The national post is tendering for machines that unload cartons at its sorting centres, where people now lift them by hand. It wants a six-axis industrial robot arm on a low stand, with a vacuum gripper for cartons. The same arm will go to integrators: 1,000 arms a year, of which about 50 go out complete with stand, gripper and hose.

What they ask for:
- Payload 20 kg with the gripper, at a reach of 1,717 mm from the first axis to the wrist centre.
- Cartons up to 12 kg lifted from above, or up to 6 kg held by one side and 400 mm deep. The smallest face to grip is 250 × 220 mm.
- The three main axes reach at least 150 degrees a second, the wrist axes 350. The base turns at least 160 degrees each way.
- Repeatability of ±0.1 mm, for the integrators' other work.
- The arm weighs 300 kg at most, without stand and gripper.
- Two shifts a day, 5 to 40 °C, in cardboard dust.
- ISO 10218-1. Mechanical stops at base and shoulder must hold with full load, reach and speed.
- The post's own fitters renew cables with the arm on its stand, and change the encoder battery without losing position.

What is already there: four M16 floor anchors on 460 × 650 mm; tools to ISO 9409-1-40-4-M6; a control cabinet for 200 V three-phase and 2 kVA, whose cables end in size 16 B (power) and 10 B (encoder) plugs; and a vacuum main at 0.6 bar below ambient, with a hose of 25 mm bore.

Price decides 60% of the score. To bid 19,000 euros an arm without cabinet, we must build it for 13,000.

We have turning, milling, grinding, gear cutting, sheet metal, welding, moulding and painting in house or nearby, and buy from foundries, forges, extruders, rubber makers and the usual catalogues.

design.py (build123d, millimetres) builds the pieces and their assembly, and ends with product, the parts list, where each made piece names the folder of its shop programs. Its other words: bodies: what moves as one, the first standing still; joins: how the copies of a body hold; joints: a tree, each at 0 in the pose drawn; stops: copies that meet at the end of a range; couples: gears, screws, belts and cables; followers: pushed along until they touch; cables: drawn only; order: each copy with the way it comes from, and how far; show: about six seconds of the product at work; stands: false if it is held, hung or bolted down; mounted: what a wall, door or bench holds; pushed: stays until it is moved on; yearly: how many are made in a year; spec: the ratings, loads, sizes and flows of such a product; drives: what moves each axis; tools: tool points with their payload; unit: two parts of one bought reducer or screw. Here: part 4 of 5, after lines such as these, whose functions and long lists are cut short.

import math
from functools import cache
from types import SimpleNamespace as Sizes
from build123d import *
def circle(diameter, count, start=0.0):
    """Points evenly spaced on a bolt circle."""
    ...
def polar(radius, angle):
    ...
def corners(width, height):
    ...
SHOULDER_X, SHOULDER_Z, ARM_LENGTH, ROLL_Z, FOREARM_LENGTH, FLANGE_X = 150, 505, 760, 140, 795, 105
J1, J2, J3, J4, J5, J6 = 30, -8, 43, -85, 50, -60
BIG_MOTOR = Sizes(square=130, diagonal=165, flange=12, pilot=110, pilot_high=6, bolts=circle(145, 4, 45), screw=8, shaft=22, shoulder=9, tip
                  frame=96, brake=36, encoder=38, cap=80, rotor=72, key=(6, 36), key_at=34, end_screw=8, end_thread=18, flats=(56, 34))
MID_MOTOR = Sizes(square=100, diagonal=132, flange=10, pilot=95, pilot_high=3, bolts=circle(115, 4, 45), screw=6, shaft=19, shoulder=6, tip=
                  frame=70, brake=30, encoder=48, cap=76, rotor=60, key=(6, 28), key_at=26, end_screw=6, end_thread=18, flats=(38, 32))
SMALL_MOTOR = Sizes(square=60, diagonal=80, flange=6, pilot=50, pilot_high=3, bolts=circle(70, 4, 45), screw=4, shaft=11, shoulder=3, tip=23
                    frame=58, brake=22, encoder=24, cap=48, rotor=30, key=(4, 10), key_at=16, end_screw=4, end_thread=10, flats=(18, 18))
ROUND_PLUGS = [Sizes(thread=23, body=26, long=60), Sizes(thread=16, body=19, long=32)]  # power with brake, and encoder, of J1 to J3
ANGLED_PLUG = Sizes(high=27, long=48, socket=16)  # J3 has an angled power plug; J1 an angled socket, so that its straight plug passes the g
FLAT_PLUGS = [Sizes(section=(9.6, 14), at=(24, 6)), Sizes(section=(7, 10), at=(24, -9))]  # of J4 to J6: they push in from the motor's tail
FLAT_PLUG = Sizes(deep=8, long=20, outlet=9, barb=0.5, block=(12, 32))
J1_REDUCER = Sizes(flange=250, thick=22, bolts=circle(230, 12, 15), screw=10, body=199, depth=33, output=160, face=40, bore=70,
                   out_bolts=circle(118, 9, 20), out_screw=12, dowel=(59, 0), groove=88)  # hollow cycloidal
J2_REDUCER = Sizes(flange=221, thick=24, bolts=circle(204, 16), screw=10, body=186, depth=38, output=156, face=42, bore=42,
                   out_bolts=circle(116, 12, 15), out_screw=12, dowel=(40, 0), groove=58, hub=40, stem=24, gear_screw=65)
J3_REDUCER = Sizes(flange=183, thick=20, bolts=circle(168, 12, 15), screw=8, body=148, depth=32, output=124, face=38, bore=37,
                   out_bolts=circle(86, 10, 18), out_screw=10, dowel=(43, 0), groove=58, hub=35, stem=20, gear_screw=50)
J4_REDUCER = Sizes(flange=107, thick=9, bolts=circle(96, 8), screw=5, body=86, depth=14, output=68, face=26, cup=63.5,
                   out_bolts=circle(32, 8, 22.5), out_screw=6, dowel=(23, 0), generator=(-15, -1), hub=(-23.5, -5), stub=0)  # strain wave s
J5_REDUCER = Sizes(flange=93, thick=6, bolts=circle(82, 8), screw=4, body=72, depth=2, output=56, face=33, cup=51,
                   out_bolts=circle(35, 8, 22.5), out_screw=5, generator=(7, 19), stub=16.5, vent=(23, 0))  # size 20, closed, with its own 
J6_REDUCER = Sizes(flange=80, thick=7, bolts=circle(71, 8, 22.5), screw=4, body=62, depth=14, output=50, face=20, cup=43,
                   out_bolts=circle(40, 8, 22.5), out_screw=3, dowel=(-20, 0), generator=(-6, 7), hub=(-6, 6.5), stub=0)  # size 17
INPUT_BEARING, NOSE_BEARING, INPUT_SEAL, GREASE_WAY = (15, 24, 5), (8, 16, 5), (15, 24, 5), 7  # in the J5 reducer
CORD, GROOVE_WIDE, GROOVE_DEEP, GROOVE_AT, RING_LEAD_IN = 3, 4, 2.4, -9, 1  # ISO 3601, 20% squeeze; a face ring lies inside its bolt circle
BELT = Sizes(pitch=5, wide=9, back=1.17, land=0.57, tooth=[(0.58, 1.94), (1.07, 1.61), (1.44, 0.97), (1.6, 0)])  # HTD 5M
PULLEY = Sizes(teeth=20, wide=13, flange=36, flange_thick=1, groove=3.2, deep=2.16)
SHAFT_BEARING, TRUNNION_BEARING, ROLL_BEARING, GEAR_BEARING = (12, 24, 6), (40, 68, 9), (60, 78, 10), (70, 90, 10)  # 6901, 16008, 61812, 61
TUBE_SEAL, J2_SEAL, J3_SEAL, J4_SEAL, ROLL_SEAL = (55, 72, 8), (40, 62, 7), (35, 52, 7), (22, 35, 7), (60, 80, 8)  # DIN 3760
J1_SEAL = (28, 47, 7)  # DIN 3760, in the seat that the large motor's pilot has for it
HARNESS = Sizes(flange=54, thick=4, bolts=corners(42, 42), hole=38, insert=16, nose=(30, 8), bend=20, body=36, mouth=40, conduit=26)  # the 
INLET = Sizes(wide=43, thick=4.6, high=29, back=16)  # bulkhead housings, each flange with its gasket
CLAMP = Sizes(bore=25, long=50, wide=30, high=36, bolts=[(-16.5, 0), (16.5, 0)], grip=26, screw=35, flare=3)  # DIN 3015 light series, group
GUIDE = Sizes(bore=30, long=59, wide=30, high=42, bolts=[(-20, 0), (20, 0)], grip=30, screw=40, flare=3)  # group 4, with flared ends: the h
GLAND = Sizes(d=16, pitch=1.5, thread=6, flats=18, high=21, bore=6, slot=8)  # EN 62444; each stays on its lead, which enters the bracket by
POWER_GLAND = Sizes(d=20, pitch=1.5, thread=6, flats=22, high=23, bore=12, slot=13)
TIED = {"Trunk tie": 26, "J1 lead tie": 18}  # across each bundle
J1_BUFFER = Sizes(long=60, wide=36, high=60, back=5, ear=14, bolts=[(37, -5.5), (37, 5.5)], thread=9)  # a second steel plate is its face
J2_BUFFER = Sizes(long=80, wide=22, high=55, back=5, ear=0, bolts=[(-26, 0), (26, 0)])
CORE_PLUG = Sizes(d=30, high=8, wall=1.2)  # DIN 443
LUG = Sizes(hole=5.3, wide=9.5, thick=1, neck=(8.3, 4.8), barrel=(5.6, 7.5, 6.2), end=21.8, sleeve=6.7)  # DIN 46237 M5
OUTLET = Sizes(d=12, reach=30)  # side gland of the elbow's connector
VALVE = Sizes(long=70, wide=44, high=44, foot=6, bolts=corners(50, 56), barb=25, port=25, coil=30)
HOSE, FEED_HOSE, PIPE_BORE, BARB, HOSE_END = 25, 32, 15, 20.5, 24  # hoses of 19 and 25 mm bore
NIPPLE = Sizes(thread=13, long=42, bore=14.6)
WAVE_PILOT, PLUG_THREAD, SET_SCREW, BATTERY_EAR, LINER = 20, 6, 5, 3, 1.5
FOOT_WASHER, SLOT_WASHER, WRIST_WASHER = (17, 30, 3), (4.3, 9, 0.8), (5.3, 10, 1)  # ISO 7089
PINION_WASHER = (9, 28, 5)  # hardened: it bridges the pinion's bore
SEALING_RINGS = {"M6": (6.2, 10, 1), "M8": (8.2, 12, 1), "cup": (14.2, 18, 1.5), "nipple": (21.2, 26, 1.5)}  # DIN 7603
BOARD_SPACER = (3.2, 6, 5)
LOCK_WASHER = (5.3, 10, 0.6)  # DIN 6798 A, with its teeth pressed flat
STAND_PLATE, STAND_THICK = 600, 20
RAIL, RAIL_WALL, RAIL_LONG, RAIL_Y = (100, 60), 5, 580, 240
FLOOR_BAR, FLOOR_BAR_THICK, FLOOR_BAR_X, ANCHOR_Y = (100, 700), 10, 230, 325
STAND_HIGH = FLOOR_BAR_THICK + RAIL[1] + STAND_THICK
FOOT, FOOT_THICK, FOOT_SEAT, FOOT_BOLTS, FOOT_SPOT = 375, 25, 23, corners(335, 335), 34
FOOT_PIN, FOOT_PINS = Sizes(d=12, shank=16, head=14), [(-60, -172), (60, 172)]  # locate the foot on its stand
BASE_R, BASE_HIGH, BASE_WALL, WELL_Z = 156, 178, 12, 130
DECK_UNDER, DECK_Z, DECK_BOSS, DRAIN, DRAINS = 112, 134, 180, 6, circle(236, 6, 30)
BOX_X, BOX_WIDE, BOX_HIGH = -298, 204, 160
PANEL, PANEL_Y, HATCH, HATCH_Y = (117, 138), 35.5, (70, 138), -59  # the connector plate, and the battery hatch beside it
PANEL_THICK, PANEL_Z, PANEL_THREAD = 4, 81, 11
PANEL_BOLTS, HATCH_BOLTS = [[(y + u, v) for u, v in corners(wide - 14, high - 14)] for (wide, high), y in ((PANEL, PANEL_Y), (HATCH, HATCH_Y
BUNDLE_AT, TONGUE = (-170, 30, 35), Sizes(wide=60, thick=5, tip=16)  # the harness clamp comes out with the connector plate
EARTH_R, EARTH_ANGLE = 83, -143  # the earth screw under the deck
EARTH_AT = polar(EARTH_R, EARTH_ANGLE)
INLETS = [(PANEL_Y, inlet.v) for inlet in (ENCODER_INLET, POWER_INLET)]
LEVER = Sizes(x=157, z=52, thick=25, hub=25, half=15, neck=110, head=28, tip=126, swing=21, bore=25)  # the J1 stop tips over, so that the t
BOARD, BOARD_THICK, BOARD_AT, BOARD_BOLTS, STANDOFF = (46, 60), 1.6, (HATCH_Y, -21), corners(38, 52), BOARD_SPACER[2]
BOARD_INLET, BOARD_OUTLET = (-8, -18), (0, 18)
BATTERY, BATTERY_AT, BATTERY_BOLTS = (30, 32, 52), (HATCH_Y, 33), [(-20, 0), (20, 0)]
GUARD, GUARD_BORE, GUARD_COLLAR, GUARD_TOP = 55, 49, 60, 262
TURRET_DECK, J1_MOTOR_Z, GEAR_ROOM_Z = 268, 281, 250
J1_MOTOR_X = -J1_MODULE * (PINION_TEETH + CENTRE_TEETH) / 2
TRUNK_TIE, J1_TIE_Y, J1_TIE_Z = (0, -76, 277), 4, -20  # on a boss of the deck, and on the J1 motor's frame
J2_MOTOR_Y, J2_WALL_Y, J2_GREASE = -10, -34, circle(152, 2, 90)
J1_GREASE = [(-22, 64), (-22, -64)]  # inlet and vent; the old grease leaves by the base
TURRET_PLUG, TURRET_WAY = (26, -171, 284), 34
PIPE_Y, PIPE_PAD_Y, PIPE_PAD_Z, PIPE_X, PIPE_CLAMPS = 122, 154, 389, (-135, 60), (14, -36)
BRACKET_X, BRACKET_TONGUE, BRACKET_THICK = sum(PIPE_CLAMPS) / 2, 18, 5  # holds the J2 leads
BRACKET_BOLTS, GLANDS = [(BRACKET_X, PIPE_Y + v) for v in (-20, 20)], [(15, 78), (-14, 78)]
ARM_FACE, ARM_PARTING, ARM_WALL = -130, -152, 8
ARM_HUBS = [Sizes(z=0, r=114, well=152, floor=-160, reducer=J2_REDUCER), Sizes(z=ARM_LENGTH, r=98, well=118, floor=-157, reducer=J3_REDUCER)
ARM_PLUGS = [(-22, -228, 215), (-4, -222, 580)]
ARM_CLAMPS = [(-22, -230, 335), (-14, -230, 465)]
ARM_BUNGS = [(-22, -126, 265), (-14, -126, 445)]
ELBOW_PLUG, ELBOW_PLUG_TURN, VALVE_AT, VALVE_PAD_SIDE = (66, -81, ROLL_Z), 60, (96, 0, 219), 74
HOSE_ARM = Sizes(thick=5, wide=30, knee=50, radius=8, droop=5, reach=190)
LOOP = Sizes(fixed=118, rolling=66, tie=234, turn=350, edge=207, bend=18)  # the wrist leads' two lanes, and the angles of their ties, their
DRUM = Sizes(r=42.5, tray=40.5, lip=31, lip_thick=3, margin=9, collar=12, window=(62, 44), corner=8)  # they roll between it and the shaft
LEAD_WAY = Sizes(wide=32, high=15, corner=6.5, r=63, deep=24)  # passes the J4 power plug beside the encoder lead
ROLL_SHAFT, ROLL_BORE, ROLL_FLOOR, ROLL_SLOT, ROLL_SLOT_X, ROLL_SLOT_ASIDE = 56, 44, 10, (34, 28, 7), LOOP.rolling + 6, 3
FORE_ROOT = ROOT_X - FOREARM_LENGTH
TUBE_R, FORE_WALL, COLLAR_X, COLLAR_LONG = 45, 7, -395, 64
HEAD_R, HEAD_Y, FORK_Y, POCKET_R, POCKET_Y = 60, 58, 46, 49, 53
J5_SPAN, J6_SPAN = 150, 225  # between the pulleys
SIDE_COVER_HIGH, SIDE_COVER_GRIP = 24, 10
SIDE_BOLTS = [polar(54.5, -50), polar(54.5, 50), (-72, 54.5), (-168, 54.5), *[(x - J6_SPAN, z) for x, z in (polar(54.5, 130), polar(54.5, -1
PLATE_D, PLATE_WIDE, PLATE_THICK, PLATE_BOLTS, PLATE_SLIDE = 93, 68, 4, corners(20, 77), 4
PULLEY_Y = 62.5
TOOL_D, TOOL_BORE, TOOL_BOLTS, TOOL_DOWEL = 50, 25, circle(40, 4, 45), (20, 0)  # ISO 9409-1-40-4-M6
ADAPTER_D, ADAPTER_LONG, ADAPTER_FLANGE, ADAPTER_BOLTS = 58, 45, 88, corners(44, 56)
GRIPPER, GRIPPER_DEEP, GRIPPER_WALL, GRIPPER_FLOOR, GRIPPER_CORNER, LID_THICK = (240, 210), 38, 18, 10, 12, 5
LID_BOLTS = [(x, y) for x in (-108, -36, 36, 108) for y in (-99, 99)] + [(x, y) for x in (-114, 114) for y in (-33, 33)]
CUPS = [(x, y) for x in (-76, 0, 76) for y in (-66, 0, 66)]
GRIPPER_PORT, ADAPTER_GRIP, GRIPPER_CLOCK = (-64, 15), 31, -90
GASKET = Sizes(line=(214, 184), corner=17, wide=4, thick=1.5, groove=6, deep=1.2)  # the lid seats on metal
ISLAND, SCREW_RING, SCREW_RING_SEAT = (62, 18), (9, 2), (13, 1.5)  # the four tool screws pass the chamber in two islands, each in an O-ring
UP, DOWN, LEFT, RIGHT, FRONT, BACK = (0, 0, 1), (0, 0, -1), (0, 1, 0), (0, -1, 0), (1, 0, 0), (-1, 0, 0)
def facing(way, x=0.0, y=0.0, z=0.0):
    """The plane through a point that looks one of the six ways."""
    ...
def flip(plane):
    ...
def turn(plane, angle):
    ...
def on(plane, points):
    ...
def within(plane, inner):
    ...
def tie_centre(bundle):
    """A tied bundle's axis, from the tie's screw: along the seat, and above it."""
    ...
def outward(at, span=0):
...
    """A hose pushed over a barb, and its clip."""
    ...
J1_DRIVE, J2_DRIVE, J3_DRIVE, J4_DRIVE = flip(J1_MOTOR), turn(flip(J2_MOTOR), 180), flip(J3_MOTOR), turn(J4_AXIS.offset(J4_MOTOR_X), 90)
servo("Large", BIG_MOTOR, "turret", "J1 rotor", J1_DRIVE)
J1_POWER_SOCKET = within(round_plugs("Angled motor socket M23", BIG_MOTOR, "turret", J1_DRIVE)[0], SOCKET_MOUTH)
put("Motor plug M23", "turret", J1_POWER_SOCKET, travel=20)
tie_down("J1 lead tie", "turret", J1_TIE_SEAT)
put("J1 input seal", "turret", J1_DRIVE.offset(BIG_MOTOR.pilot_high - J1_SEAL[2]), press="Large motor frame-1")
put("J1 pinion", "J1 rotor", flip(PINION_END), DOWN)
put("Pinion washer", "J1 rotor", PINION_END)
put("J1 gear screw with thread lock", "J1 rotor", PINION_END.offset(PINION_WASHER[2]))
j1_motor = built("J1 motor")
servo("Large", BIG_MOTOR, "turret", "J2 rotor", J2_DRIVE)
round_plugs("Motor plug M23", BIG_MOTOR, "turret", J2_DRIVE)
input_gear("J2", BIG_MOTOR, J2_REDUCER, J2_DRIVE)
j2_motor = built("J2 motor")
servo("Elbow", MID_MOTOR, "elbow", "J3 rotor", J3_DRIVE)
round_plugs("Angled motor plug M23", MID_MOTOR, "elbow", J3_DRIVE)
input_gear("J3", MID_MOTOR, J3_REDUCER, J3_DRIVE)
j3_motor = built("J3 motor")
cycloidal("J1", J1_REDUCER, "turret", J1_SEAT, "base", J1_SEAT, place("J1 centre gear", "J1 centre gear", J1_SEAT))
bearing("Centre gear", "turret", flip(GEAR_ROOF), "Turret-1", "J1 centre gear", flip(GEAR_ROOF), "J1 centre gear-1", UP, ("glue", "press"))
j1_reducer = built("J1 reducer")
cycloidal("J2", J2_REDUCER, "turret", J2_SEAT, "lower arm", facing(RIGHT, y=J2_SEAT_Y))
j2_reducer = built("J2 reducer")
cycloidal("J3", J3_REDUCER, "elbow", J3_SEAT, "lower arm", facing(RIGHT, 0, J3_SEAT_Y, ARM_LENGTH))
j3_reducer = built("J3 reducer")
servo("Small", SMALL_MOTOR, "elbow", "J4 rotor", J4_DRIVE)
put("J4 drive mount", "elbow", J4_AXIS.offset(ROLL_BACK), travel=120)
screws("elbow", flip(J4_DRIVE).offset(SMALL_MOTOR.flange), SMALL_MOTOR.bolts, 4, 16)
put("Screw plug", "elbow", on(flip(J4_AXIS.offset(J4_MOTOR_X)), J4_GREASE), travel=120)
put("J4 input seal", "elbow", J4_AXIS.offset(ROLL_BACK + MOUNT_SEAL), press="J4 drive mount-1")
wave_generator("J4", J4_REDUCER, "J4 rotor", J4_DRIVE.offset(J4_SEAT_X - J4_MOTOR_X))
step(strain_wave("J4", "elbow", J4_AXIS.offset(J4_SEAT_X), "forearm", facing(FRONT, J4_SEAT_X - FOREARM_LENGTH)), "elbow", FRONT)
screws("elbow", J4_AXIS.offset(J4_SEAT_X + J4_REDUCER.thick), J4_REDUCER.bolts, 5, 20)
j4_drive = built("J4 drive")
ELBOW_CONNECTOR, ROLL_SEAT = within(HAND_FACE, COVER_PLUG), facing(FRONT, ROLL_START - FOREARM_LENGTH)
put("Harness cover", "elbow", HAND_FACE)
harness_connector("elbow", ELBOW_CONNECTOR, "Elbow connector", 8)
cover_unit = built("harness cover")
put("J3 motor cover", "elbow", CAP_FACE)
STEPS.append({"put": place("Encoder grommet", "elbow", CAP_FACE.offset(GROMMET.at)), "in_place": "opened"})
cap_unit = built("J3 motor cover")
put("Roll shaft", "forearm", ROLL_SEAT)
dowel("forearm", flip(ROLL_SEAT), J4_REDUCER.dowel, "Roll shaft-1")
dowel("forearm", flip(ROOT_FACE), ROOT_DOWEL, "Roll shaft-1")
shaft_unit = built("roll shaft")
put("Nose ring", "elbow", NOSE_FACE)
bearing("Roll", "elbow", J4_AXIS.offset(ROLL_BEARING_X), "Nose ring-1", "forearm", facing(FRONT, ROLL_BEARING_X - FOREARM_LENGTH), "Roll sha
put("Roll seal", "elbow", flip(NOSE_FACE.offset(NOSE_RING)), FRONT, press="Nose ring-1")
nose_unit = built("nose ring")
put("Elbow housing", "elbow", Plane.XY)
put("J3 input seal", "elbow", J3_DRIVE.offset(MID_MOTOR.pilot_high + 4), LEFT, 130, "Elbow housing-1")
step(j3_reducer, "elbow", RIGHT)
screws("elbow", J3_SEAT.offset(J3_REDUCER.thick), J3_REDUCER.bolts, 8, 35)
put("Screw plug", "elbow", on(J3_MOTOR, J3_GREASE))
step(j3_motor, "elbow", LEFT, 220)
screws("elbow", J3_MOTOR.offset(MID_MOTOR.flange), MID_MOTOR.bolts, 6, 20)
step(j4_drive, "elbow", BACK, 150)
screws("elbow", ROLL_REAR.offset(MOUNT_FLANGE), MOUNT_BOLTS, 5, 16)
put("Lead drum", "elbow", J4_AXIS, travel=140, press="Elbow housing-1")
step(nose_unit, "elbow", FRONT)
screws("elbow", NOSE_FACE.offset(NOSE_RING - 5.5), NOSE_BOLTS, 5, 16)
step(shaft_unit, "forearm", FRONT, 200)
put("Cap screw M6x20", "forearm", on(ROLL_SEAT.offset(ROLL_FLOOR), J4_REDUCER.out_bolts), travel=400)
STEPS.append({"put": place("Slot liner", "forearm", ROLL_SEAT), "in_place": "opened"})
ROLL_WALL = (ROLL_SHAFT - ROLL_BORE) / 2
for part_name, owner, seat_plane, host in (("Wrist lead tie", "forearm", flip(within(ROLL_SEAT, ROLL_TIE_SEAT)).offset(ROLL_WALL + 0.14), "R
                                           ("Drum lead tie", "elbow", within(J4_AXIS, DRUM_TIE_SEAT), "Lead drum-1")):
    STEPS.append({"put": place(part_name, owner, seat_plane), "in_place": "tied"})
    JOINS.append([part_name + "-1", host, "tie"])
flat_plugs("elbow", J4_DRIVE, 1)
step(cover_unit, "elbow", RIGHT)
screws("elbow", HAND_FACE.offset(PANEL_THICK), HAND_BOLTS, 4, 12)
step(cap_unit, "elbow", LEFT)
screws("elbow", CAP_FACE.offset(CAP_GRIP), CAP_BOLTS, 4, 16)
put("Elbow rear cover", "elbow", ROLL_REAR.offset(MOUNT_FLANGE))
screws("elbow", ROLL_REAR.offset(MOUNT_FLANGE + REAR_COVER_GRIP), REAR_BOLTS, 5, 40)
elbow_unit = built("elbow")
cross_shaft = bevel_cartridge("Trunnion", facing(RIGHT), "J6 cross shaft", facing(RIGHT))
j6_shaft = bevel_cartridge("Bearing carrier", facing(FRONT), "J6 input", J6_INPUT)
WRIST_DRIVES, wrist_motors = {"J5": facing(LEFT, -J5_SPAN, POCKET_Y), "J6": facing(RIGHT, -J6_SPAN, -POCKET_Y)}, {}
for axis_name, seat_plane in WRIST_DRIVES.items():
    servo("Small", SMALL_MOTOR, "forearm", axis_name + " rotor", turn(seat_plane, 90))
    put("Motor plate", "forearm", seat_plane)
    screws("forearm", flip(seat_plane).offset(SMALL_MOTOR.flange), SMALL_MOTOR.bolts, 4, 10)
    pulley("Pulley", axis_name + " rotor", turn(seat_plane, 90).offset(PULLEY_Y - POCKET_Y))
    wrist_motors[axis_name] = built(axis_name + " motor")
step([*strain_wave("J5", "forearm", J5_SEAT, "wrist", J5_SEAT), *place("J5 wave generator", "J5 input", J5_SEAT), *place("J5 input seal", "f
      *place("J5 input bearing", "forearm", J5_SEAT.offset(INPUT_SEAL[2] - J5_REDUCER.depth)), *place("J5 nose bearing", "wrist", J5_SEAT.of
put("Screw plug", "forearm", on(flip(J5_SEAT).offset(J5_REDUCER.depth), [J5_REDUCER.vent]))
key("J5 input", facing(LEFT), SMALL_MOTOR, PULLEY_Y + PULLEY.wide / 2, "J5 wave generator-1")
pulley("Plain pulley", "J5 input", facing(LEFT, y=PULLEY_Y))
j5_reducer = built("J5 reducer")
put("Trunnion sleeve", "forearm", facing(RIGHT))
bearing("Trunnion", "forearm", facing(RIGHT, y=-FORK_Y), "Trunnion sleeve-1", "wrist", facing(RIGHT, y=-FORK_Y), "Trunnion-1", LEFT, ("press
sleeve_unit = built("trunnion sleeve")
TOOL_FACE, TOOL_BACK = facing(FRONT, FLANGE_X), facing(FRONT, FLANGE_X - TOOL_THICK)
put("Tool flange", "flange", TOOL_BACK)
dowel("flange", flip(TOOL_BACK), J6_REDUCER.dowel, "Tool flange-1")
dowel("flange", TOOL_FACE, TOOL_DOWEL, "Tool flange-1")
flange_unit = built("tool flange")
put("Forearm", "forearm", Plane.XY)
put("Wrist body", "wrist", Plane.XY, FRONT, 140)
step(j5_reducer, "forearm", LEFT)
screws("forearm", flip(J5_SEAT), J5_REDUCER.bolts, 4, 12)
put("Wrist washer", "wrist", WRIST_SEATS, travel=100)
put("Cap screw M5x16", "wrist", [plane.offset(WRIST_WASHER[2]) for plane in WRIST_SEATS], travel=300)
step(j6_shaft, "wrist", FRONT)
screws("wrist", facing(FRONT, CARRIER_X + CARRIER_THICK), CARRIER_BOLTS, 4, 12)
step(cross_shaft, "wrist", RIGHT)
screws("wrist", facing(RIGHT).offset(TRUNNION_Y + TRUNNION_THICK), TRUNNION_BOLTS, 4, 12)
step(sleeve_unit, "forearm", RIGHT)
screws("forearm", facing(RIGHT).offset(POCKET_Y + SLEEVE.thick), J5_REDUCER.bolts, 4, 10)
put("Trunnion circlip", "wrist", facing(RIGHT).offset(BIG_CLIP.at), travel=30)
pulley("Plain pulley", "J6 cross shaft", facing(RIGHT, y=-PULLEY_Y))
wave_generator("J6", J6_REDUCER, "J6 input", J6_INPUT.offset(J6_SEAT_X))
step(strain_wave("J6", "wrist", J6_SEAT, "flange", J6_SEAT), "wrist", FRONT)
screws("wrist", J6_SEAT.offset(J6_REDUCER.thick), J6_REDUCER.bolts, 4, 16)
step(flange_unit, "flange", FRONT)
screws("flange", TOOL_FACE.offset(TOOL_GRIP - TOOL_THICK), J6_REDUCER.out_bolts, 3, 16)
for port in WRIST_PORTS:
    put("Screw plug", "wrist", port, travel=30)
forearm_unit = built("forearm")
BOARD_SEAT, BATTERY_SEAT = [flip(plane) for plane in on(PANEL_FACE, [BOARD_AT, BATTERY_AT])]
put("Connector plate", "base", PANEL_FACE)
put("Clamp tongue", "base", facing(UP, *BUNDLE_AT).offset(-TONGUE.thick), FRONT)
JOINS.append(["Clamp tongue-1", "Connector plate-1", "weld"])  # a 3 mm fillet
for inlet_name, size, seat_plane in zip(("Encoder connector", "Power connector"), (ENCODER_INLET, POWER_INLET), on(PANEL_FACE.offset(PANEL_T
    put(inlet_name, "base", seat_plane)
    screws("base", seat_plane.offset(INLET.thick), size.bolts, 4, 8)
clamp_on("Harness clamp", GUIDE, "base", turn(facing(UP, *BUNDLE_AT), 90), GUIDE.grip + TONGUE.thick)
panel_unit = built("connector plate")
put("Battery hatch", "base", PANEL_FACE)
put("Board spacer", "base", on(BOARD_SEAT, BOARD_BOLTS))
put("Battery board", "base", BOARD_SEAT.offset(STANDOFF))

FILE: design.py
screws("base", BOARD_SEAT.offset(STANDOFF + BOARD_THICK), BOARD_BOLTS, 3, 10)
put("Encoder battery", "base", BATTERY_SEAT)
screws("base", BATTERY_SEAT.offset(BATTERY_EAR), BATTERY_BOLTS, 3, 6)
hatch_unit = built("battery hatch")

# Base with the J1 stop
put("Base", "base", Plane.XY)
dowel("base", DECK, J1_REDUCER.dowel, "Base-1")
put("Screw plug", "base", on(facing(UP, z=WELL_Z), DRAINS))
put("Screw plug", "base", OUTLET_FACE)
for seat_plane in J1_BUFFERS:
    put("J1 stop buffer", "base", seat_plane, FRONT)
    screws("base", seat_plane.offset(J1_BUFFER.back), J1_BUFFER.bolts, 5, 12)
base_unit = built("base")

# Turret and base, put together upside down
put("Turret", "turret", Plane.XY)
put("Guard tube seal", "turret", TUBE_SEAL_SEAT.offset(-TUBE_SEAL[2]), travel=130, press="Turret-1")
step(j1_reducer, "turret", DOWN)
screws("turret", J1_SEAT.offset(J1_REDUCER.thick), J1_REDUCER.bolts, 10, 40)
step(base_unit, "base", DOWN)
put("Stop lever", "J1 stop", turn(facing(FRONT, LEVER.x, 0, LEVER.z), LEVER.swing))
put("Stop pin", "base", facing(FRONT, PIN_SHOULDER, 0, LEVER.z), press="Base-1")
screws("base", facing(DOWN, z=DECK_UNDER), J1_REDUCER.out_bolts, 12, 40)
put("Guard tube", "base", facing(UP, z=DECK_UNDER), DOWN, 280, "Base-1")
for seat_plane in (facing(UP, z=GUARD_TOP), facing(DOWN, z=DECK_UNDER + GUARD_TUBE.outside[0][1])):
    JOINS.append([*put("Guard bush", "base", seat_plane, travel=130), "Guard tube-1", "snap"])
step(panel_unit, "base", BACK, 170)
screws("base", PANEL_FACE.offset(PANEL_THICK), PANEL_BOLTS, 5, 12)
EARTH_SEAT = turn(on(UNDER_DECK, [EARTH_AT])[0], EARTH_ANGLE)
step(place("Earth terminal", "base", EARTH_SEAT) + place("Earth terminal sleeve", "base", EARTH_SEAT), "base", DOWN, 130)
put("Toothed lock washer", "base", EARTH_SEAT.offset(LUG.thick), travel=130)
put("Earth screw", "base", EARTH_SEAT.offset(LUG.thick + LOCK_WASHER[2]), travel=130)
foot_unit = built("base and turret")

# Lower arm: its pins and plugs are pressed in on the bench, so that no press force crosses the J2 bearings
put("Lower arm", "lower arm", Plane.XY)
for hub, reducer in zip(ARM_HUBS, (J2_REDUCER, J3_REDUCER)):
    dowel("lower arm", facing(LEFT, 0, ARM_FACE, hub.z), reducer.dowel, "Lower arm-1")
put("Core plug", "lower arm", [facing(LEFT, *at).offset(-CORE_PLUG.high) for at in ARM_BUNGS], press="Lower arm-1")
arm_unit = built("lower arm")

# Vacuum chamber of the gripper
LID_SEAT = turn(TOOL_FACE.offset(ADAPTER_LONG), GRIPPER_CLOCK)
GRIPPER_SEAT = LID_SEAT.offset(LID_THICK)
put("Gripper body", "flange", GRIPPER_SEAT)
put("Gripper gasket", "flange", GRIPPER_SEAT.offset((GASKET.deep - GASKET.thick) / 2), BACK)
CUP_SEATS = sealed("cup", "flange", on(GRIPPER_SEAT.offset(GRIPPER_DEEP), CUPS))
step(place("Suction cup fitting", "flange", CUP_SEATS) + place("Suction cup", "flange", CUP_SEATS), "flange", FRONT)
NIPPLE_SEAT, = sealed("nipple", "flange", [within(GRIPPER_SEAT, PORT_FACE)])
put("Hose nipple", "flange", NIPPLE_SEAT, travel=25)
put("Tool screw O-ring", "flange", on(GRIPPER_SEAT.offset(SCREW_RING_SEAT[1] / 2), ADAPTER_BOLTS), BACK)
put("Gripper lid", "flange", LID_SEAT, BACK)
screws("flange", flip(LID_SEAT), LID_BOLTS, 5, 16)
chamber_unit = built("vacuum chamber")

# Stand, fillet welded
put("Floor bar", "base", on(facing(UP, z=-STAND_HIGH), [(-FLOOR_BAR_X, 0), (FLOOR_BAR_X, 0)]))
put("Stand rail", "base", on(facing(UP, z=-STAND_THICK - RAIL[1] / 2), [(0, -RAIL_Y), (0, RAIL_Y)]))
put("Stand plate", "base", facing(UP, z=-STAND_THICK))
JOINS += [[f"Stand rail-{k}", other, "weld"] for k in (1, 2) for other in ("Floor bar-1", "Floor bar-2", "Stand plate-1")]

# The arm, from the base out
TURRET_CONNECTOR = facing(RIGHT, *TURRET_PLUG)
ARM_CONNECTORS = [turn(facing(RIGHT, *at), angle) for at, angle in zip(ARM_PLUGS, (-90, 90))]
for pin_name, pin_at in zip(("Foot pin", "Diamond foot pin"), FOOT_PINS):
    put(pin_name, "base", Plane(pin_at, outward(pin_at), UP), press="Stand plate-1")
step(foot_unit, "base", UP)
put("Foot washer", "base", on(facing(UP, z=FOOT_SEAT), FOOT_BOLTS))
screws("base", facing(UP, z=FOOT_SEAT + FOOT_WASHER[2]), FOOT_BOLTS, 16, 45)
step(hatch_unit, "base", BACK)
screws("base", PANEL_FACE.offset(PANEL_THICK), HATCH_BOLTS, 5, 12)
put("Screw plug", "turret", on(GREASE_DECK, J1_GREASE), travel=30)
tie_down("Trunk tie", "turret", TRUNK_SEAT)
put("J1 motor O-ring", "turret", J1_MOTOR.offset(-GROOVE_DEEP / 2), travel=320)
step(j1_motor, "turret", UP, 320)
screws("turret", J1_MOTOR.offset(BIG_MOTOR.flange), BIG_MOTOR.bolts, 8, 25)
put("J2 input seal", "turret", J2_DRIVE.offset(BIG_MOTOR.pilot_high + 4), LEFT, press="Turret-1")
step(j2_reducer, "turret", RIGHT)
screws("turret", J2_SEAT.offset(J2_REDUCER.thick), J2_REDUCER.bolts, 10, 40)
put("Screw plug", "turret", on(J2_MOTOR, J2_GREASE))
step(j2_motor, "turret", LEFT, 180)
screws("turret", J2_MOTOR.offset(BIG_MOTOR.flange), BIG_MOTOR.bolts, 8, 25)
for seat_plane in J2_BUFFERS:
    put("Stop buffer", "turret", seat_plane, RIGHT)
    screws("turret", seat_plane.offset(J2_BUFFER.back), J2_BUFFER.bolts, 5, 16, J2_BUFFER.high + 15)
harness_connector("turret", TURRET_CONNECTOR)
step(arm_unit, "lower arm", RIGHT)
screws("lower arm", facing(RIGHT, y=ARM_HUBS[0].floor), J2_REDUCER.out_bolts, 12, 50)
step(elbow_unit, "elbow", LEFT)
screws("lower arm", facing(RIGHT, 0, ARM_HUBS[1].floor, ARM_LENGTH), J3_REDUCER.out_bolts, 10, 45)
put("Screw plug", "lower arm", [facing(RIGHT, 0, hub.floor, hub.z) for hub in ARM_HUBS])
harness_connector("lower arm", ARM_CONNECTORS[0], "Arm connector")
harness_connector("lower arm", ARM_CONNECTORS[1])
step(forearm_unit, "forearm", FRONT)
for seat_plane in ROOT_SEATS:
    put("Cap screw M6x20", "forearm", seat_plane, travel=700)
for axis_name, seat_plane in WRIST_DRIVES.items():
    step(wrist_motors[axis_name], "forearm", seat_plane.z_dir, 130)
for number, seat_plane in enumerate(WRIST_DRIVES.values(), 2):  # each motor is plugged through the window at its tail
    flat_plugs("forearm", turn(seat_plane, 90), number)
for axis_name, seat_plane in WRIST_DRIVES.items():
    # the belt slides on over the plain pulley, and is tensioned before the screws are tight
    STEPS.append({"put": place(axis_name + " belt", "forearm", facing(tuple(seat_plane.z_dir)).offset(PULLEY_Y + (PULLEY.wide - BELT.wide) / 2)), "in_place": "wound"})
    put("Slot washer", "forearm", on(seat_plane.offset(PLATE_THICK), PLATE_BOLTS))
    screws("forearm", seat_plane.offset(PLATE_THICK + SLOT_WASHER[2]), PLATE_BOLTS, 4, 12)
for side_way in (LEFT, RIGHT):
    put("Side cover", "forearm", facing(side_way).offset(HEAD_Y))
    screws("forearm", facing(side_way).offset(HEAD_Y + SIDE_COVER_GRIP), SIDE_BOLTS, 4, 16)

# Gripper and vacuum line
PIPE_PAD = facing(UP, z=PIPE_PAD_Z)
VALVE_PAD = facing(UP, *VALVE_AT)
VALVE_SEAT, HOSE_GRIP = VALVE_PAD.offset(HOSE_ARM.thick), within(VALVE_PAD, HOSE_ARM_SEAT)
PIPE_Z = PIPE_PAD_Z + CLAMP.high / 2
put("Gripper adapter", "flange", TOOL_FACE)
screws("flange", TOOL_FACE.offset(ADAPTER_GRIP), TOOL_BOLTS, 6, 40)
step(chamber_unit, "flange", FRONT)
screws("flange", GRIPPER_SEAT.offset(GRIPPER_DEEP), ADAPTER_BOLTS, 6, 55)
put("Hose arm", "elbow", VALVE_PAD)
put("Release valve", "elbow", VALVE_SEAT)
screws("elbow", VALVE_SEAT.offset(VALVE.foot), VALVE.bolts, 5, 20)
put("Lead bracket", "turret", PIPE_PAD, travel=12)
screws("turret", PIPE_PAD.offset(BRACKET_THICK), BRACKET_BOLTS, 6, 12)
for gland_name, seat_plane in zip(("Cable gland", "Power cable gland"), on(PIPE_PAD.offset(BRACKET_THICK), GLANDS)):
    put(gland_name, "turret", seat_plane, travel=15)
for clamp_x in PIPE_CLAMPS:
    clamp_on("Pipe clamp", CLAMP, "turret", turn(facing(UP, clamp_x, PIPE_Y, PIPE_PAD_Z), 90))
put("Hose pipe", "turret", facing(FRONT, PIPE_X[0], PIPE_Y, PIPE_Z), BACK, 200)
JOINS += [["Hose pipe-1", f"Pipe clamp-{k}", "clamp"] for k in (1, 2)]
for clamp_at in ARM_CLAMPS:
    clamp_on("Hose guide", GUIDE, "lower arm", facing(RIGHT, *clamp_at))
clamp_on("Pipe clamp", CLAMP, "elbow", HOSE_GRIP)
VALVE_IN, VALVE_OUT = [within(VALVE_SEAT, Plane((0, 0, VALVE.port), UP, way).offset(VALVE.long / 2 + VALVE.barb)) for way in (BACK, FRONT)]
PIPE_OUT, PIPE_IN = [Plane((x, PIPE_Y, PIPE_Z), UP, way) for x, way in zip(PIPE_X, (BACK, FRONT))]
NIPPLE_TIP = NIPPLE_SEAT.offset(NIPPLE.long)
hose_end("Feed hose", "turret", PIPE_IN, "Hose pipe-1")
hose_end("Hose", "turret", PIPE_OUT, "Hose pipe-1")
hose_end("Hose", "elbow", VALVE_IN, "Release valve-1")
hose_end("Hose", "elbow", VALVE_OUT, "Release valve-1")
hose_end("Hose", "flange", NIPPLE_TIP, "Hose nipple-1")
ORDER += STEPS


# ======== Cables and hoses
def lead(d, *stations, finish="black rubber"):
    """A cable through stations (body, point) or (body, point, direction), each in its body's frame."""
    spots = [Vector(*point(s[0], s[1])) for s in stations]
    ways = [heading(s[0], s[2]) if len(s) > 2 else list(((spots[k + 1] - spots[k]).normalized() + (spots[k] - spots[k - 1]).normalized()).normalized()) for k, s in enumerate(stations)]
    return {"d": d, "finish": finish, "through": [[s[0], list(at), way] for s, at, way in zip(stations, spots, ways)]}


def via(body, *stations):
    """Stations on one body: x, y, z, and a direction where it is set."""
    return [(body, s[:3], *s[3:]) for s in stations]


def out_of(body, plane, u=0.0, v=0.0):
    return body, tuple(plane.from_local_coords((u, v, 0))), tuple(plane.z_dir)


def into(body, plane, u=0.0, v=0.0):
    return body, tuple(plane.from_local_coords((u, v, 0))), tuple(-plane.z_dir)


def plug_end(body, drive, motor, which, angled=False):
    if motor is SMALL_MOTOR:
        outlet = facing(FRONT, FLAT_PLUGS[which].section[0] / 2, 0, FLAT_PLUG.outlet)
    else:
        outlet = facing(LEFT, 0, ANGLED_PLUG.long, ANGLED_PLUG.high) if angled else facing(UP, z=ROUND_PLUGS[which].long)
    return into(body, within(within(drive, sockets(motor)[which]), outlet))


def side_gland(connector):
    return within(connector, facing(RIGHT, 0, -OUTLET.reach, HARNESS.bend))


def mouth(connector):
    return within(connector, facing(FRONT, HARNESS.mouth, 0, HARNESS.thick + HARNESS.bend))


def pins(at):
    """The inner face of the harness connector that sits there."""
    return facing(LEFT, *at).offset(HARNESS.insert)


def up_the_tube(inlet, u, name, top=GUARD_TOP, past=()):
    """A lead's diameter, and its way from one of the base's connectors through the harness clamp and up through J1."""
    d, angle = BUNDLE[name]
    (x, y), (bx, by) = [polar((BUNDLE_D - d) / 2, angle + twist) for twist in (0, J1 / 3)]
    held = [(BUNDLE_AT[0] + dx, BUNDLE_AT[1] + y, BUNDLE_AT[2] + GUIDE.high / 2 - x, FRONT) for dx in (-18, 18)]
    return [d, out_of("base", inlet, u), *via("base", *past, *held, (-56, 12 + y, 42 - x, (1, -0.22, 0)), (bx, by, DECK_UNDER - 12, UP)), ("turret", (x, y, top), UP)]


def over_the_bush(name):
    """A trunk's quarter turn out of the guard tube, toward its tie."""
    d, angle = BUNDLE[name]
    start = polar((BUNDLE_D - d) / 2, angle)
    return [(*moved([polar(TRUNK_BEND * (1 - c), TRUNK_WAY)], start)[0], TRUNK_Z - TRUNK_BEND * (1 - s), (*polar(s, TRUNK_WAY), c)) for c, s in circle(2, 8)[1:3]]


def through_gland(k):
    return via("turret", *[(*GLANDS[k], PIPE_PAD_Z + dz, UP) for dz in (-8, BRACKET_THICK + POWER_GLAND.high + 2)])

def round_the_roll_shaft(k):
    """A wrist lead: from the elbow's connector in an arch to the drum's window and tie, along the drum, back in a U to the shaft's tie, and in through the lined slot.

    The U rolls half as far as J4 turns, in the 12.5 mm between shaft and drum. Each strand keeps 16 degrees or more at the ends of the range, and the U never reaches the window.
    """
    (dr, du), arch = corners(5, 5)[k], 22
    on_drum, on_shaft, middle, half = DRUM.tray - 5 + dr, ROLL_SHAFT / 2 + 5 + dr, (LOOP.fixed + LOOP.rolling) / 2, (LOOP.fixed - LOOP.rolling) / 2 + du
    turn_at, mean_r, start, x = LOOP.turn + J4 / 2, (on_drum + on_shaft) / 2, LOOP.fixed - 2 * arch - du, LOOP.rolling - du - FOREARM_LENGTH

    def at(along, r, angle, forward=0.0, round_by=1.0):
        (y, z), (wy, wz) = polar(r, angle), polar(round_by, angle + 90)
        return along, y, ROLL_Z + z, (forward, wy, wz)

    over = [(LOOP.fixed - arch - (arch + du) * c, -46 - 2 * c - dr, ROLL_Z + 10 + (arch + du) * s, (s, 0.1 * (c < 1), c)) for c, s in circle(2, 4)[:3]]
    out = [at(LOOP.fixed + du, on_drum, angle) for angle in (LOOP.tie - 16, (LOOP.tie + turn_at) / 2)]
    u_turn = [at(middle + half * c, mean_r + (on_drum - mean_r) * c, turn_at + math.degrees(half * s / (mean_r - dr)), -s, c) for c, s in circle(2, 8)[:5]]
    back = [(x, *polar(r, angle), (0, *polar(-1, angle + 90))) for r, angle in (*[(on_shaft, LOOP.tie + past) for past in (120, 80, 40, 5)], (on_shaft + LINER, LOOP.edge))]
    y, z = polar(on_shaft + LINER - dr - LOOP.bend, LOOP.edge)
    inward = [(x, *moved([polar(LOOP.bend + dr, angle)], (y, z))[0], (0, *polar(-1, angle + 90))) for angle in ((LOOP.edge + 90) / 2, 90)]
    return [out_of("elbow", pins(ELBOW_PLUG), start - ELBOW_PLUG[0], 7 - dr), *via("elbow", *over, *out, *u_turn),
            *via("forearm", *back, *inward, (x + LOOP.bend + du, y + LOOP.bend + du, z + LOOP.bend + dr, FRONT),
                 *[(along, 2 * du, 2 * dr, FRONT) for along in (FORE_ROOT + 20, COLLAR_X + 40)])]


def to_wrist_motor(axis, which, lane):
    """Along the roof or the floor of the motor room, and round into the plug."""
    end = plug_end("forearm", turn(WRIST_DRIVES[axis], 90), SMALL_MOTOR, which)
    x, y, z = end[1]
    side, high = math.copysign(1, y), math.copysign(45, z)
    return [*via("forearm", (-305, lane, 0.25 * high), (-251, lane, 0.87 * high, (1, 0, high / 150)), *[(x - 22, lane, high, FRONT)] * (axis == "J5"), (x, y - 17 * side, high, (0, side, 0))), end]


POWER, ENCODER = 0, 1
BUNDLE_D = 31  # the six leads through J1 lie close round a circle, which the harness clamp squeezes by 1 mm
BUNDLE = {"power trunk": (15, -30), "J2 encoder": (6, 26), "J2 power": (12, 72), "J1 power": (12, 150), "J1 encoder": (6, 196), "encoder trunk": (11, 238)}  # diameter, angle
TRUNKS = [("power trunk", 5.5, "orange rubber"), ("encoder trunk", -7.5, "green rubber")]
TRUNK_BEND, TRUNK_WAY = 48, -72
TRUNK_X, TRUNK_Z = [seat_at + aside for seat_at, aside in zip(TRUNK_TIE[::2], tie_centre(TIED["Trunk tie"]))]
J1_TIE_X, J1_TIE_HIGH = J1_MOTOR_X + BIG_MOTOR.square / 2 + tie_centre(TIED["J1 lead tie"])[1], J1_MOTOR_Z - J1_TIE_Z
ENCODER_IN, POWER_IN = [flip(plane).offset(INLET.back - PANEL_THICK) for plane in on(PANEL_FACE, INLETS)]
BOARD_TOP = BOARD_SEAT.offset(STANDOFF + BOARD_THICK)
HOSE_Y = ARM_CLAMPS[0][1] - GUIDE.high / 2
ORANGE, GREEN = "orange rubber", "green rubber"
CABLES = [
    # J1 and J2: power with brake, and encoder
    lead(*up_the_tube(POWER_IN, -8, "J1 power"), ("turret", (J1_TIE_X + 2, 2 - J1_TIE_Y, J1_TIE_HIGH), (0.12, 0.06, 1)), into("turret", J1_POWER_SOCKET.offset(ROUND_PLUGS[POWER].long)), finish=ORANGE),
    lead(*up_the_tube(ENCODER_IN, 0, "J1 encoder"), *via("turret", (J1_TIE_X - 2, -5.5 - J1_TIE_Y, J1_TIE_HIGH, (0, -0.25, 1)), (-13, -20, 356, UP), (-2, -18, 398, UP)), plug_end("turret", J1_DRIVE, BIG_MOTOR, ENCODER), finish=GREEN),
    lead(*up_the_tube(POWER_IN, 14, "J2 power"), *through_gland(1), plug_end("turret", J2_DRIVE, BIG_MOTOR, POWER)),
    lead(*up_the_tube(ENCODER_IN, 28, "J2 encoder", past=[(-232, 60, 72)]), *through_gland(0), *via("turret", (26, 112, 472), (64, 134, 505, FRONT)), plug_end("turret", J2_DRIVE, BIG_MOTOR, ENCODER)),
    # trunks of J3 to J6, to the turret's connector, round the shoulder, through the lower arm and round the elbow; in the conduits their cores lie loose, without jackets
    *[lead(*up_the_tube(inlet, at, name, TRUNK_Z - TRUNK_BEND), *via("turret", *over_the_bush(name), (TRUNK_X + u, TRUNK_TIE[1], TRUNK_Z, (0.15, -1, -0.25))), into("turret", pins(TURRET_PLUG), u), finish=colour)
      for (name, u, colour), inlet, at in zip(TRUNKS, (POWER_IN, ENCODER_IN), (-28, -13))],
    lead(HARNESS.conduit, out_of("turret", mouth(TURRET_CONNECTOR)), *via("turret", (196, -240, 308), (228, -314, 424)), ("lower arm", (12, -290, 44)), into("lower arm", mouth(ARM_CONNECTORS[0]))),
    *[lead(BUNDLE[name][0], out_of("lower arm", pins(ARM_PLUGS[0]), u), *via("lower arm", *[(x + u, y + 62, z + dz, UP) for (x, y, z), dz in zip(ARM_PLUGS, (46, -46))]),
           into("lower arm", pins(ARM_PLUGS[1]), u), finish=colour) for name, u, colour in TRUNKS],
    # the elbow's conduit is 900 long, so that it wraps round either edge of the lower arm at the ends of J3's range
    lead(HARNESS.conduit, out_of("lower arm", mouth(ARM_CONNECTORS[1])), *via("lower arm", (10, -287, 752), (83, -373, 855), (221, -400, 904)),
         *via("elbow", (146, -301, 328), (147, -159, 285)), into("elbow", mouth(ELBOW_CONNECTOR))),
    # J3 and J4, between the lead drum and the walls
    lead(8, out_of("elbow", pins(ELBOW_PLUG), -2, 12), *via("elbow", (66, -38, 104, (0.1, 0.35, -1)), (68, -24, 58), (65, -22, 25, DOWN)), plug_end("elbow", J3_DRIVE, MID_MOTOR, POWER, angled=True), finish=ORANGE),
    lead(5, out_of("elbow", pins(ELBOW_PLUG), -9, 11), *via("elbow", (56, -42, 108), (57, -14, 64), (61, 28, 37), (82, 54, 19)), plug_end("elbow", J3_DRIVE, MID_MOTOR, ENCODER), finish=GREEN),
    *[lead(5, out_of("elbow", pins(ELBOW_PLUG), u, v), *via("elbow", (ELBOW_PLUG[0] + u - 16, -49, ROLL_Z - v + 2, (-1, 0, 0.25)), (x, -51, ROLL_Z - v + 25, (-0.3, 0, 1)), (x - 14, -36 + y / 2, 189 + y / 3), (-40, y, 203, BACK), (-92, y, 203, BACK)),
           plug_end("elbow", J4_DRIVE, SMALL_MOTOR, which), finish=colour) for u, v, x, y, which, colour in ((-13, 3, 17, -LEAD_WAY.wide / 4, POWER, ORANGE), (-13, -4, 20, LEAD_WAY.wide / 4, ENCODER, GREEN))],
    # J5 and J6, each in a braided sleeve
    *[lead(5, *round_the_roll_shaft(k), *to_wrist_motor(axis, which, lane), finish=(ORANGE, GREEN)[which])
      for k, (axis, which, lane) in enumerate((("J6", POWER, 3), ("J5", ENCODER, 7), ("J5", POWER, 0), ("J6", ENCODER, -4)))],
    # protective earth, 4 mm2, from the power connector's screw terminal to the base, in a loop that lets the plate come out
    lead(4, out_of("base", POWER_IN, 34), *via("base", (-160, 72, 52), (-50, 88, 44, FRONT), (-16, 94, 68, UP), (-50, 98, 92, BACK), (-96, 88, 102)),
         into("base", within(EARTH_SEAT, along_the_barrel(LUG.end))), finish="#9bc31c plastic"),
    # battery to its board, and the six backup lines into the encoder cables, in a loop that lets the hatch come out
    *[lead(1.5, out_of("base", BATTERY_SEAT.offset(BATTERY[2]), u), ("base", (BOX_X + 70, BOARD_AT[0] + u, 66), UP), into("base", BOARD_TOP, BOARD_INLET[0] + u, BOARD_INLET[1]), finish=colour)
      for u, colour in ((-1, "red plastic"), (1, "black plastic"))],
    lead(5, out_of("base", BOARD_TOP, *BOARD_OUTLET), *via("base", (BOX_X + 100, HATCH_Y, 122, FRONT), (BOX_X + 126, -30, 122, LEFT), (BOX_X + 100, 0, 122, BACK)), into("base", ENCODER_IN, -26), finish="grey plastic"),
    # valve and vacuum switch
    lead(5, out_of("elbow", side_gland(ELBOW_CONNECTOR)), *via("elbow", (140, -90, 140), (130, -70, 230), (92, -40, 322)), into("elbow", VALVE_SEAT.offset(VALVE.high + VALVE.coil), -16)),
    lead(4, out_of("lower arm", side_gland(ARM_CONNECTORS[0])),  # its spare length lies in a coil behind the arm; then it follows the hose
         *via("lower arm", (-84, -236, 203), (-116, -230, 192, BACK), (-146, -230, 224, UP), (-114, -228, 256, FRONT), (-74, -234, 270), (-60, -246, 335, UP), (-54, -246, 470),
              (-68, -246, 585), (-106, -232, 720), (-98, -196, 876)),
         *via("elbow", (-148, -122, 211), (-76, -50, 262), (20, -30, 268), (66, -28, 312), (98, -12, 328)), into("elbow", VALVE_SEAT.offset(VALVE.high + 16), 18)),
    # vacuum hose: from the blower to the turret's pipe, on to the valve, and to the gripper
    lead(FEED_HOSE, *via("base", (-520, 560, FEED_HOSE / 2 - STAND_HIGH, (1, -0.8, 0)), (-280, 380, -30), (-165, 315, 80), (-50, 345, 180)),
         *via("turret", (268, 215, 262), (250, 155, 372), (135, PIPE_Y + 4, PIPE_Z)), into("turret", PIPE_IN)),
    lead(HOSE, out_of("turret", PIPE_OUT), *via("turret", (-212, 35, 404, RIGHT), (-172, -130, 396), (-70, -280, 415)), *via("lower arm", (-84, -292, 90), (-68, -262, 215)),
         *[("lower arm", (x, HOSE_Y, z + dz), UP) for x, _, z in ARM_CLAMPS for dz in (-18, 18)], *via("lower arm", (-48, -252, 585), (-88, -238, 720), (-80, -200, 870)),
         *via("elbow", (-140, -125, 195), (-75, -48, 244)), into("elbow", VALVE_IN)),
    lead(HOSE, out_of("elbow", VALVE_OUT), *[out_of("elbow", within(HOSE_GRIP, facing(RIGHT, 0, y, CLAMP.high / 2))) for y in (15, -15)], ("elbow", (505, -18, 234)),
         *via("forearm", (-124, -189, -60), (-16, -310, -115), (72, -389, -184), (122, -418, -267), (127, -382, -360), (66, -274, -360), (47, -232, -236)),
         into("flange", NIPPLE_TIP)),
]


def copies_of(name, piece):
    return [location * piece for location in PLACES[name]]


if __name__ == "__main__":
    assembly = Compound(children=[
        *copies_of("J1 pinion", make_j1_pinion()),  # J1 pinion
        *copies_of("J4 drive mount", make_j4_drive_mount()),  # J4 drive mount
        *copies_of("Elbow housing", make_elbow_housing()),  # Elbow housing
        *copies_of("Screw plug", make_screw_plug()),  # Screw plug
        *copies_of("Nose ring", make_nose_ring()),  # Nose ring
        *copies_of("Roll shaft", make_roll_shaft()),  # Roll shaft
        *copies_of("Diamond pin", make_diamond_pin()),  # Diamond pin
        *copies_of("J3 motor cover", make_j3_motor_cover()),  # J3 motor cover
        *copies_of("Encoder grommet", make_grommet()),  # Encoder grommet
        *copies_of("Elbow rear cover", make_elbow_rear_cover()),  # Elbow rear cover
        *copies_of("Harness cover", make_harness_cover()),  # Harness cover
        *copies_of("Trunnion", make_trunnion()),  # Trunnion
        *copies_of("Trunnion sleeve", make_trunnion_sleeve()),  # Trunnion sleeve
        *copies_of("Bevel shaft", make_bevel_shaft()),  # Bevel shaft
        *copies_of("Mitre gear", make_mitre_gear()),  # Mitre gear
        *copies_of("Spring pin", make_spring_pin()),  # Spring pin
        *copies_of("Bearing carrier", make_bearing_carrier()),  # Bearing carrier
        *copies_of("Motor plate", make_motor_plate()),  # Motor plate
        *copies_of("Pulley", make_pulley()),  # Pulley
        *copies_of("Plain pulley", make_pulley(flanged=False)),  # Plain pulley
        *copies_of("Forearm", make_forearm()),  # Forearm
        *copies_of("Wrist body", make_wrist_body()),  # Wrist body
        *copies_of("Tool flange", make_tool_flange()),  # Tool flange
        *copies_of("Side cover", make_side_cover()),  # Side cover
        *copies_of("Connector plate", make_connector_plate()),  # Connector plate
        *copies_of("Battery hatch", make_battery_hatch()),  # Battery hatch
        *copies_of("Battery board", make_battery_board()),  # Battery board
        *copies_of("Turret", make_turret()),  # Turret
        *copies_of("Base", make_base()),  # Base
        *copies_of("Guard tube", make_guard_tube()),  # Guard tube
        *copies_of("Earth terminal", make_earth_terminal()),  # Earth terminal
        *copies_of("Earth terminal sleeve", make_earth_terminal_sleeve()),  # Earth terminal sleeve
        *copies_of("Clamp tongue", make_clamp_tongue()),  # Clamp tongue
        *copies_of("Gripper body", make_gripper_body()),  # Gripper body
        *copies_of("Gripper gasket", make_gripper_gasket()),  # Gripper gasket
        *copies_of("Suction cup fitting", make_suction_cup_fitting()),  # Suction cup fitting
        *copies_of("Suction cup", make_suction_cup()),  # Suction cup
        *copies_of("Hose nipple", make_hose_nipple()),  # Hose nipple
        *copies_of("Floor bar", make_floor_bar()),  # Floor bar
        *copies_of("Stand rail", make_stand_rail()),  # Stand rail
        *copies_of("Stand plate", make_stand_plate()),  # Stand plate
        *copies_of("Stop buffer", make_stop_buffer(J2_BUFFER)),  # Stop buffer
        *copies_of("J1 stop buffer", make_stop_buffer(J1_BUFFER)),  # J1 stop buffer
        *copies_of("Stop lever", make_stop_lever()),  # Stop lever
        *copies_of("Stop pin", make_stop_pin()),  # Stop pin
        *copies_of("Foot pin", make_foot_pin()),  # Foot pin
        *copies_of("Diamond foot pin", make_foot_pin(relieved=True)),  # Diamond foot pin
        *copies_of("Core plug", make_core_plug()),  # Core plug
        *copies_of("Harness connector", make_harness_connector()),  # Harness connector
        *copies_of("Lower arm", make_lower_arm()),  # Lower arm
        *copies_of("Gripper adapter", make_gripper_adapter()),  # Gripper adapter
        *copies_of("Gripper lid", make_gripper_lid()),  # Gripper lid
        *copies_of("Lead bracket", make_lead_bracket()),  # Lead bracket
        *copies_of("Cable gland", make_cable_gland(GLAND)),  # Cable gland
        *copies_of("Power cable gland", make_cable_gland(POWER_GLAND)),  # Power cable gland
        *copies_of("Guard bush", make_guard_bush()),  # Guard bush
        *copies_of("Slot liner", make_slot_liner()),  # Slot liner
        *copies_of("Lead drum", make_lead_drum()),  # Lead drum
        *copies_of("Trunk tie", make_cable_tie(TIED["Trunk tie"])),  # Trunk tie
        *copies_of("J1 lead tie", make_cable_tie(TIED["J1 lead tie"])),  # J1 lead tie
        *copies_of("Wrist lead tie", make_loop_tie(ROLL_WALL)),  # Wrist lead tie
        *copies_of("Drum lead tie", make_loop_tie(DRUM.r - DRUM.tray)),  # Drum lead tie
        *copies_of("Hose pipe", make_hose_pipe()),  # Hose pipe
        *copies_of("Hose arm", make_hose_arm()),  # Hose arm
        *copies_of("Large motor frame", make_motor_frame(BIG_MOTOR)),  # Large motor frame
        *copies_of("Large motor stator", make_motor_stator(BIG_MOTOR)),  # Large motor stator
        *copies_of("Large motor rotor", make_motor_rotor(BIG_MOTOR)),  # Large motor rotor
        *copies_of("Large motor brake", make_motor_brake(BIG_MOTOR)),  # Large motor brake
        *copies_of("Large motor encoder", make_motor_encoder(BIG_MOTOR)),  # Large motor encoder
        *copies_of("Key 6x6x36", make_key(BIG_MOTOR.key)),  # Key 6x6x36
        *copies_of("Elbow motor frame", make_motor_frame(MID_MOTOR)),  # Elbow motor frame
        *copies_of("Elbow motor stator", make_motor_stator(MID_MOTOR)),  # Elbow motor stator
        *copies_of("Elbow motor rotor", make_motor_rotor(MID_MOTOR)),  # Elbow motor rotor
        *copies_of("Elbow motor brake", make_motor_brake(MID_MOTOR)),  # Elbow motor brake
        *copies_of("Elbow motor encoder", make_motor_encoder(MID_MOTOR)),  # Elbow motor encoder
        *copies_of("Key 6x6x28", make_key(MID_MOTOR.key)),  # Key 6x6x28
        *copies_of("Small motor frame", make_motor_frame(SMALL_MOTOR)),  # Small motor frame
        *copies_of("Small motor stator", make_motor_stator(SMALL_MOTOR)),  # Small motor stator
        *copies_of("Small motor rotor", make_motor_rotor(SMALL_MOTOR)),  # Small motor rotor
        *copies_of("Small motor brake", make_motor_brake(SMALL_MOTOR)),  # Small motor brake

        *copies_of("Small motor encoder", make_motor_encoder(SMALL_MOTOR)),  # Small motor encoder
        *copies_of("Key 4x4x10", make_key(SMALL_MOTOR.key)),  # Key 4x4x10
        *copies_of("Motor plug M16", make_motor_plug(ROUND_PLUGS[ENCODER])),  # Motor plug M16
        *copies_of("Motor plug M23", make_motor_plug(ROUND_PLUGS[POWER])),  # Motor plug M23
        *copies_of("Angled motor plug M23", make_motor_plug(ROUND_PLUGS[POWER], angled=True)),  # Angled motor plug M23
        *copies_of("Angled motor socket M23", make_angled_socket(ROUND_PLUGS[POWER])),  # Angled motor socket M23
        *copies_of("Wrist power plug", make_flat_plug(FLAT_PLUGS[POWER])),  # Wrist power plug
        *copies_of("Wrist encoder plug", make_flat_plug(FLAT_PLUGS[ENCODER])),  # Wrist encoder plug
        *copies_of("J1 reducer case", make_cycloidal_case(J1_REDUCER)),  # J1 reducer case
        *copies_of("J1 reducer carrier", make_cycloidal_carrier(J1_REDUCER)),  # J1 reducer carrier
        *copies_of("J1 main bearing", make_main_bearing(J1_REDUCER)),  # J1 main bearing
        *copies_of("J1 output seal", make_lip_seal(output_seal(J1_REDUCER))),  # J1 output seal
        *copies_of("J1 pilot O-ring", make_o_ring(ring_bores(J1_REDUCER)[0])),  # J1 pilot O-ring
        *copies_of("J1 face O-ring", make_o_ring(ring_bores(J1_REDUCER)[1])),  # J1 face O-ring
        *copies_of("J2 reducer case", make_cycloidal_case(J2_REDUCER)),  # J2 reducer case
        *copies_of("J2 reducer carrier", make_cycloidal_carrier(J2_REDUCER)),  # J2 reducer carrier
        *copies_of("J2 main bearing", make_main_bearing(J2_REDUCER)),  # J2 main bearing
        *copies_of("J2 output seal", make_lip_seal(output_seal(J2_REDUCER))),  # J2 output seal
        *copies_of("J2 pilot O-ring", make_o_ring(ring_bores(J2_REDUCER)[0])),  # J2 pilot O-ring
        *copies_of("J2 face O-ring", make_o_ring(ring_bores(J2_REDUCER)[1])),  # J2 face O-ring
        *copies_of("J3 reducer case", make_cycloidal_case(J3_REDUCER)),  # J3 reducer case
        *copies_of("J3 reducer carrier", make_cycloidal_carrier(J3_REDUCER)),  # J3 reducer carrier
        *copies_of("J3 main bearing", make_main_bearing(J3_REDUCER)),  # J3 main bearing
        *copies_of("J3 output seal", make_lip_seal(output_seal(J3_REDUCER))),  # J3 output seal
        *copies_of("J3 pilot O-ring", make_o_ring(ring_bores(J3_REDUCER)[0])),  # J3 pilot O-ring
        *copies_of("J3 face O-ring", make_o_ring(ring_bores(J3_REDUCER)[1])),  # J3 face O-ring
        *copies_of("J1 centre gear", make_centre_gear()),  # J1 centre gear
        *copies_of("J2 input gear", make_input_gear(BIG_MOTOR, J2_REDUCER)),  # J2 input gear
        *copies_of("J3 input gear", make_input_gear(MID_MOTOR, J3_REDUCER)),  # J3 input gear
        *copies_of("J4 reducer case", make_wave_case(J4_REDUCER)),  # J4 reducer case
        *copies_of("J4 flexspline output", make_wave_output(J4_REDUCER)),  # J4 flexspline output
        *copies_of("J4 wave generator", make_wave_generator(J4_REDUCER)),  # J4 wave generator
        *copies_of("J5 reducer case", make_wave_case(J5_REDUCER)),  # J5 reducer case
        *copies_of("J5 flexspline output", make_wave_output(J5_REDUCER)),  # J5 flexspline output
        *copies_of("J5 wave generator", make_wave_generator(J5_REDUCER)),  # J5 wave generator
        *copies_of("J5 input bearing", make_washer(*INPUT_BEARING)),  # J5 input bearing
        *copies_of("J5 nose bearing", make_washer(*NOSE_BEARING)),  # J5 nose bearing
        *copies_of("J5 input seal", make_lip_seal(INPUT_SEAL)),  # J5 input seal
        *copies_of("J6 reducer case", make_wave_case(J6_REDUCER)),  # J6 reducer case
        *copies_of("J6 flexspline output", make_wave_output(J6_REDUCER)),  # J6 flexspline output
        *copies_of("J6 wave generator", make_wave_generator(J6_REDUCER)),  # J6 wave generator
        *copies_of("Shaft bearing outer ring", make_bearing_ring(SHAFT_BEARING, outer=True)),  # Shaft bearing outer ring
        *copies_of("Shaft bearing inner ring", make_bearing_ring(SHAFT_BEARING, outer=False)),  # Shaft bearing inner ring
        *copies_of("Trunnion bearing outer ring", make_bearing_ring(TRUNNION_BEARING, outer=True)),  # Trunnion bearing outer ring
        *copies_of("Trunnion bearing inner ring", make_bearing_ring(TRUNNION_BEARING, outer=False)),  # Trunnion bearing inner ring
        *copies_of("Roll bearing outer ring", make_bearing_ring(ROLL_BEARING, outer=True)),  # Roll bearing outer ring
        *copies_of("Roll bearing inner ring", make_bearing_ring(ROLL_BEARING, outer=False)),  # Roll bearing inner ring
        *copies_of("Centre gear bearing outer ring", make_bearing_ring(GEAR_BEARING, outer=True)),  # Centre gear bearing outer ring
        *copies_of("Centre gear bearing inner ring", make_bearing_ring(GEAR_BEARING, outer=False)),  # Centre gear bearing inner ring
        *copies_of("J5 belt", make_belt(J5_SPAN)),  # J5 belt
        *copies_of("J6 belt", make_belt(J6_SPAN)),  # J6 belt
        *copies_of("Guard tube seal", make_lip_seal(TUBE_SEAL)),  # Guard tube seal
        *copies_of("J1 input seal", make_lip_seal(J1_SEAL)),  # J1 input seal
        *copies_of("J2 input seal", make_lip_seal(J2_SEAL)),  # J2 input seal
        *copies_of("J3 input seal", make_lip_seal(J3_SEAL)),  # J3 input seal
        *copies_of("J4 input seal", make_lip_seal(J4_SEAL)),  # J4 input seal
        *copies_of("Roll seal", make_lip_seal(ROLL_SEAL)),  # Roll seal
        *copies_of("Shaft circlip", make_circlip(SMALL_CLIP)),  # Shaft circlip
        *copies_of("Trunnion circlip", make_circlip(BIG_CLIP)),  # Trunnion circlip
        *copies_of("J1 gear screw with thread lock", make_cap_screw(8, 20)),  # J1 gear screw with thread lock
        *copies_of("J2 gear screw with thread lock", make_cap_screw(BIG_MOTOR.end_screw, J2_REDUCER.gear_screw)),  # J2 gear screw with thread lock
        *copies_of("J3 gear screw with thread lock", make_cap_screw(MID_MOTOR.end_screw, J3_REDUCER.gear_screw)),  # J3 gear screw with thread lock
        *copies_of("Generator screw with thread lock", make_cap_screw(SMALL_MOTOR.end_screw, 10)),  # Generator screw with thread lock
        *copies_of("Earth screw", make_cap_screw(5, 10)),  # Earth screw
        *copies_of("Toothed lock washer", make_washer(*LOCK_WASHER)),  # Toothed lock washer
        *copies_of("Set screw with thread lock", make_set_screw()),  # Set screw with thread lock
        *copies_of("J1 motor O-ring", make_o_ring(BIG_MOTOR.pilot)),  # J1 motor O-ring
        *copies_of("Slot washer", make_washer(*SLOT_WASHER)),  # Slot washer
        *copies_of("Wrist washer", make_washer(*WRIST_WASHER)),  # Wrist washer
        *copies_of("Tool screw O-ring", make_o_ring(*SCREW_RING)),  # Tool screw O-ring
        *copies_of("Board spacer", make_washer(*BOARD_SPACER)),  # Board spacer
        *copies_of("Sealing ring for M6", make_washer(*SEALING_RINGS["M6"])),  # Sealing ring for M6
        *copies_of("Sealing ring for M8", make_washer(*SEALING_RINGS["M8"])),  # Sealing ring for M8
        *copies_of("Sealing ring for cup", make_washer(*SEALING_RINGS["cup"])),  # Sealing ring for cup
        *copies_of("Sealing ring for nipple", make_washer(*SEALING_RINGS["nipple"])),  # Sealing ring for nipple
        *copies_of("Elbow connector", make_harness_connector(outlet=True)),  # Elbow connector
        *copies_of("Arm connector", make_harness_connector(outlet=True)),  # Arm connector
        *copies_of("Harness connector plug", make_trunk_plug()),  # Harness connector plug
        *copies_of("Elbow connector plug", make_trunk_plug()),  # Elbow connector plug
        *copies_of("Arm connector plug", make_trunk_plug()),  # Arm connector plug
        *copies_of("Pipe clamp", make_clamp(CLAMP)),  # Pipe clamp
        *copies_of("Hose guide", make_clamp(GUIDE)),  # Hose guide
        *copies_of("Harness clamp", make_clamp(GUIDE)),  # Harness clamp
        *copies_of("Hose end", make_hose_end(BARB, HOSE)),  # Hose end
        *copies_of("Feed hose end", make_hose_end(HOSE, FEED_HOSE)),  # Feed hose end
        *copies_of("Hose clip", make_hose_clip(HOSE)),  # Hose clip
        *copies_of("Feed hose clip", make_hose_clip(FEED_HOSE)),  # Feed hose clip
        *copies_of("Foot washer", make_washer(*FOOT_WASHER)),  # Foot washer
        *copies_of("Pinion washer", make_washer(*PINION_WASHER)),  # Pinion washer
